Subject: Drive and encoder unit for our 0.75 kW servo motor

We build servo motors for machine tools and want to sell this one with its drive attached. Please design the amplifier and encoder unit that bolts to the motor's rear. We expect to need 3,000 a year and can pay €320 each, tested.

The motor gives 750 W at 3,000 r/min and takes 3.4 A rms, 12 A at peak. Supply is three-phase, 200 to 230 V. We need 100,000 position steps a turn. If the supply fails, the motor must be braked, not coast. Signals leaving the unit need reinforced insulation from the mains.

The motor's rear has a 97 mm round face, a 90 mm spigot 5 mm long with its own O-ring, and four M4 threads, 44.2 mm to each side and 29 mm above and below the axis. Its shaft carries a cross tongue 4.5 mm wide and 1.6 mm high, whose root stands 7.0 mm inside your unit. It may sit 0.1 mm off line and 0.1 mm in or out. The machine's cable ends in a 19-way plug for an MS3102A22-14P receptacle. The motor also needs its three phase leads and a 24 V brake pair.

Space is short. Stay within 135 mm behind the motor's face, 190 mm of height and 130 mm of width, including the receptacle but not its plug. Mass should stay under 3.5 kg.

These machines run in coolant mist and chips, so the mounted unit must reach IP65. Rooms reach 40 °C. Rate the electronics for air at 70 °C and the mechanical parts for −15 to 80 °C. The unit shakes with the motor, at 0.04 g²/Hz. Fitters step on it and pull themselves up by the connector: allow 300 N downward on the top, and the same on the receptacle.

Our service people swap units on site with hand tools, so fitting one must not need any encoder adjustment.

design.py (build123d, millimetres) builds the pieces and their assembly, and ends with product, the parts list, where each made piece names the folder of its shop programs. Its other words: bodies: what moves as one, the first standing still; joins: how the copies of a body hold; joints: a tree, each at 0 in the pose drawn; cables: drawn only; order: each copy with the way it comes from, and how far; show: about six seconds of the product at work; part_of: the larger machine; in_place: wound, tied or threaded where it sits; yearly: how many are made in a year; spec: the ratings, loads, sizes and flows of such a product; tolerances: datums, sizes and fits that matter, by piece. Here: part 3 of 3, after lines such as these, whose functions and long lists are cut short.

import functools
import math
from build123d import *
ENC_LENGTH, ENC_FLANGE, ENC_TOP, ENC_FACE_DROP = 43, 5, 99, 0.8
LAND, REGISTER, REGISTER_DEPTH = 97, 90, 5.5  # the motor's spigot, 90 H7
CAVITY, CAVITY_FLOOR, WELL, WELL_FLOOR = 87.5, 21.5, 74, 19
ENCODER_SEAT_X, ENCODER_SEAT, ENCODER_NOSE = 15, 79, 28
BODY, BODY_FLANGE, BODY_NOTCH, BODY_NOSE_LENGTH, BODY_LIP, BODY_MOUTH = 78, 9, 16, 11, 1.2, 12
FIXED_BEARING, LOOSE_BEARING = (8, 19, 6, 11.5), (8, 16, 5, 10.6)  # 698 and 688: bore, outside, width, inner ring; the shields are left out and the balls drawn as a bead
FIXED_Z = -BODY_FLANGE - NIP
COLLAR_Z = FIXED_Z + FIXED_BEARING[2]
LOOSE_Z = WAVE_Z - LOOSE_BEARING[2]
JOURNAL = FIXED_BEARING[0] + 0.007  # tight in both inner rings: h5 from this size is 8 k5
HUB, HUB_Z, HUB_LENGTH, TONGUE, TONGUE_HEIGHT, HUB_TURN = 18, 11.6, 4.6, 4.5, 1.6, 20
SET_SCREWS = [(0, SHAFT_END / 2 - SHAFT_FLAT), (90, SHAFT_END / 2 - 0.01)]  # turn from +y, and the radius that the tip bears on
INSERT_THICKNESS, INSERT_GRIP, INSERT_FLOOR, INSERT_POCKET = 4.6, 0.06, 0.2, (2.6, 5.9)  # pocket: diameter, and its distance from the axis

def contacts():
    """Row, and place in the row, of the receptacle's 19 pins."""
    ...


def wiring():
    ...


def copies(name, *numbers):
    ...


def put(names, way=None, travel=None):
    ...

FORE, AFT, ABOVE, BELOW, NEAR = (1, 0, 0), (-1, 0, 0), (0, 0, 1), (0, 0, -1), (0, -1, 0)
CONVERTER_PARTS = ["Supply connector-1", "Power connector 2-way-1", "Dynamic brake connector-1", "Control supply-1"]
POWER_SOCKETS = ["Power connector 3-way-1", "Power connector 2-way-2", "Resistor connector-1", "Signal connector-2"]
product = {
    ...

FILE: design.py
    # Rails
    #   mains, 3 x 200 to 230 V, 2.5 A: receptacle, three black wires, 6.3 A fuses that break 1500 A, and the bridge on the converter board
    #   DC link, 280 to 325 V, 3 A: bridge through a PTC inrush limiter and its relay, red and black wires to 2 x 270 uF and on to the power board
    #     2 x 110 kohm in series on the link board drain the capacitors below 60 V within 5 minutes
    #   control power, 230 V, 0.1 A: receptacle, two orange wires, a 1 A fuse in each, control supply
    #   15 V, 0.33 A, of which 0.19 A is used: control supply; relays, stacking header to the control board, signal cable to the gate drivers
    #   3.3 V, 0.1 A: step-down on the control board, for the controller and the current amplifiers
    #   5 V, 0.2 A, behind reinforced insulation: isolated supply, for the serial link and the encoder
    #   24 V, 1 A, from the machine: receptacle and serial cable, for the brake and the stop circuit
    #   earth: receptacle, green wire, a screw of its own in the amplifier housing; the housings meet on bare faces
    # Loads and inputs
    #   motor, 3.4 A rms and 12 A peak: power module (18 A, trip at 16 A); red, white and grey wires to the motor plug
    #   dynamic brake: a relay on the converter board, closed without power, shorts the phases through 2 x 6.8 ohm; three light wires from the power board's plug
    #   brake, 24 V: fused and isolated low-side switch on the control board; two blue wires to the brake plug
    #   regenerative resistor, 56 ohm: chopper with a 2 A surge-proof fuse on the power board, 2580 W at 380 V against 1870 W of a full stop, held to a mean of 5 W; two white wires
    #   encoder, 5 V: isolated RS-485 port on the control board; four-core cable from the encoder board, two leads on to the lamp
    #     its U, V and W tracks give the magnets' angle at power-up; their offset is stored in it on the test bench, and the axis is homed on its index
    #   phase currents, link voltage: shunts and divider on the power board; heat sink temperature: thermistor on the lid, two leads to that board; signal cable
    #   overvoltage: a comparator on the control board reads the link voltage; at 390 V it shuts down the power module and closes the dynamic brake, without the processor
    #   emergency stop: optocoupler on the control board, serial cable; the processor brakes, and 0.2 s later, by wire,
    #     the power module is shut down, the dynamic brake closes and the holding brake falls in; the machine's contactor is the second channel
    #   commands from the numerical control: isolated RS-422 port on the control board; serial cable
    # Wires to the lid and between the housings are cut 60 longer than drawn, so that they can be plugged with the unit open
    "cables": wiring(),
    "order": [
        {"group": "spindle", "steps": [
            put("Encoder shaft-1"),
            put(["Fixed bearing inner ring-1", "Fixed bearing outer ring-1"], AFT, 25),
            put(["Loose bearing inner ring-1", "Loose bearing outer ring-1"], FORE, 20)]},
        {"group": "sensor", "steps": [put("Sensor frame-1"), put("Encoder lamp-1", FORE, 10), put("Fixed scale-1", ABOVE, 15)]},
        {"group": "encoder electronics", "steps": [put("Encoder board-1"), put("Photodiode array-1", FORE, 10), put("Encoder connector-1", AFT, 10)]},
        {"group": "encoder", "steps": [
            put("Encoder body-1"),
            put("Wave spring-1", AFT, 25),
            put("@spindle", AFT, 35),
            put("Bearing retainer-1", AFT, 20),
            put(copies("Retainer screw, thread lock", 1, 2), AFT, 15),
            put("Gap shim-1", AFT, 20),
            put("Disc boss-1", AFT, 20),
            put("Disc nut-1", AFT, 15),
            put("Code disc-1", AFT, 15),  # centred on the finished spindle
            put("@sensor", BELOW, 30),
            put(copies("Frame dowel", 1, 2), AFT, 20),
            put(copies("Encoder spacer", 1, 2), AFT, 20),
            put("@encoder electronics", AFT, 15),
            put(copies("Sensor screw, thread lock", 1, 2, 3, 4), AFT, 25),
            put("Encoder cap-1", AFT, 30),
            put(copies("Cap screw, thread lock", 1, 2), AFT, 30),
            put("Cap seal-1", ABOVE, 10),
            put("Cap insulator-1", AFT, 10),
            put("Coupling hub-1", FORE, 15),
            *[put(f"Set screw, thread lock-{n}", (0, -math.sin(math.radians(HUB_TURN + turn)), math.cos(math.radians(HUB_TURN + turn))), 15) for n, (turn, _) in enumerate(SET_SCREWS, 1)],
            put("Coupling insert-1", FORE, 10)]},
        {"group": "link", "steps": [put("Link board-1"), put(copies("Link capacitor", 1, 2), FORE, 10), put(copies("Discharge resistor", 1, 2), AFT, 10)]},
        {"group": "front", "steps": [
            put("Encoder housing-1"),
            put(copies("Dowel", 1, 2), AFT, 10),
            put("Grommet-1", AFT, 25),
            put("@encoder", AFT, 45),
            put(copies("Encoder screw, thread lock", 1, 2, 3, 4), FORE, 35),
            put("@link", AFT, 45),
            put(copies("Board screw, thread lock", 5, 6, 7, 8), AFT, 20),
            put(["Motor plug-1", "Brake plug-1"], FORE, 30),  # they take their contacts once the wires are through the grommet
            {"put": ["Cable tie-1"], "in_place": "tied"},
            put("Joint O-ring-1", AFT, 30)]},
        {"group": "converter", "steps": [
            put("Converter board-1"), put(CONVERTER_PARTS, AFT, 10), put("Stacking header-1", FORE, 10)]},
        {"group": "control", "steps": [
            put("Control board-1"), put(["Signal connector-1", "Serial connector-1"], AFT, 10), put(["Isolated supply-1", "Feedback connector-1", "Brake connector-1"], FORE, 10)]},
        {"group": "inverter", "steps": [
            put("Power board-1"), put("Power module-1", ABOVE, 10), put(POWER_SOCKETS, BELOW, 10)]},
        {"group": "lid", "steps": [
            put("Lid-1"), put("Thermistor-1", BELOW, 15), put("Thermistor screw, thread lock-1", BELOW, 15),
            put("@inverter", BELOW, 20), put(copies("Module screw, thread lock", 1, 2), BELOW, 25), put(copies("Board screw, thread lock", 1, 2, 3, 4), BELOW, 25), put("Lid O-ring-1", BELOW, 40)]},
        put("Amplifier housing-1"),
        put("Regenerative resistor-1", FORE, 80),
        put(copies("Resistor screw, thread lock", 1, 2), FORE, 70),
        put("Heat bridge-1", FORE, 70),
        put(copies("Bridge screw, thread lock", 1, 2), FORE, 70),
        put("Thermal pad-1", FORE, 40),
        put("Receptacle gasket-1", NEAR, 10),
        put(["Receptacle-1", *copies("Receptacle pin", *range(1, len(contacts()) + 1))], NEAR, 25),
        put(copies("Receptacle washer", 1, 2, 3, 4), NEAR, 30),
        put(copies("Receptacle screw", 1, 2, 3, 4), NEAR, 30),
        put("Toothed washer-1", FORE, 35),
        put("Earth terminal-1", FORE, 35),
        put("Earth screw-1", FORE, 40),
        put("@converter", FORE, 60),
        put(copies("Stack spacer", 1, 2, 3, 4), FORE, 30),
        put("Insulating sheet-1", FORE, 30),
        put(copies("Stack spacer", 5, 6, 7, 8), FORE, 30),
        put("@control", FORE, 30),
        put(copies("Stack screw, thread lock", 1, 2, 3, 4), FORE, 40),
        put("@front", FORE, 60),
        put(copies("Joint washer", 1, 2, 3, 4), FORE, 55),
        put(copies("Joint screw", 1, 2, 3, 4), FORE, 55),
        put("@lid", ABOVE, 40),
        put(copies("Lid washer", 1, 2, 3, 4), ABOVE, 20),
        put(copies("Lid screw", 1, 2, 3, 4), ABOVE, 20),
        put("Cover O-ring-1", AFT, 10),
        put("Rear cover-1", AFT, 10),
        put(copies("Cover washer", 1, 2, 3, 4), AFT, 15),
        put(copies("Cover screw", 1, 2, 3, 4), AFT, 15),
        put("Warning label-1", AFT, 10),
    ],
    "show": [{"move": {"shaft": 90}, "seconds": 1}, {"move": {"shaft": 180}, "seconds": 1}, {"move": {"shaft": 900}, "seconds": 2.5, "steady": True}, {"move": {"shaft": 0}, "seconds": 1.5}],
    # The motor's face and register locate the unit, and the encoder's bore runs true to them.
    "tolerances": {"Encoder housing": {
        "datums": [[ENC_LENGTH, 0, (LAND + REGISTER) / 4], [ENC_LENGTH - REGISTER_DEPTH / 2, 0, REGISTER / 2]],
        "features": [{"at": [ENC_LENGTH - REGISTER_DEPTH / 2, 0, REGISTER / 2], "size": "H7", "ra": 1.6},
                     {"at": [(ENCODER_SEAT_X + WELL_FLOOR) / 2, 0, ENCODER_NOSE / 2], "size": "H7", "position": 0.05}]},
        "Encoder shaft": {"features": [{"at": [JOURNAL / 2, 0, z], "size": "h5", "ra": 0.4} for z in (FIXED_Z + 1, LOOSE_Z + 1)]},
        # The bearing's seat keeps its nip, and the tongue and the slots their grip.
        "Encoder body": {"datums": [[BODY / 4, BODY / 4, -BODY_FLANGE], [FIXED_BEARING[1] / 2, 0, FIXED_Z + 3]],
                         "features": [{"at": [FIXED_BEARING[1] / 2, 0, FIXED_Z + 3], "size": "H6"}, {"at": [LOOSE_BEARING[1] / 2, 0, LOOSE_Z + 2], "size": "H6"},
                                      {"at": [FIXED_BEARING[1] / 2 - 0.6, 0, COLLAR_Z], "place": 0.03}]},
        "Coupling hub": {"features": [{"at": [side * TONGUE / 2, HUB / 3, HUB_LENGTH + TONGUE_HEIGHT / 2], "place": 0.01} for side in (1, -1)]},
        "Coupling insert": {"features": [{"at": at, "place": 0.015} for flank in ((TONGUE - INSERT_GRIP) / 2, (INSERT_GRIP - TONGUE) / 2)
                                         for at in ([flank, HUB / 3, 1.2], [HUB / 3, flank, INSERT_THICKNESS - 1.2])]}},
    # The boards' air is at 70 C under full load in a room of 40 C, and the unit shakes with its motor.
    "spec": {"grams": 3000, "volts": 230, "watts": 750, "rpm": 3000, "ambient": 70, "celsius": [-15, 80], "g2_per_hz": 0.04,
             "loads": [{"on": "Lid-1", "newtons": 300, "way": [0, 0, -1]}, {"on": "Receptacle-1", "newtons": 300, "way": [0, 0, -1]}]},
}
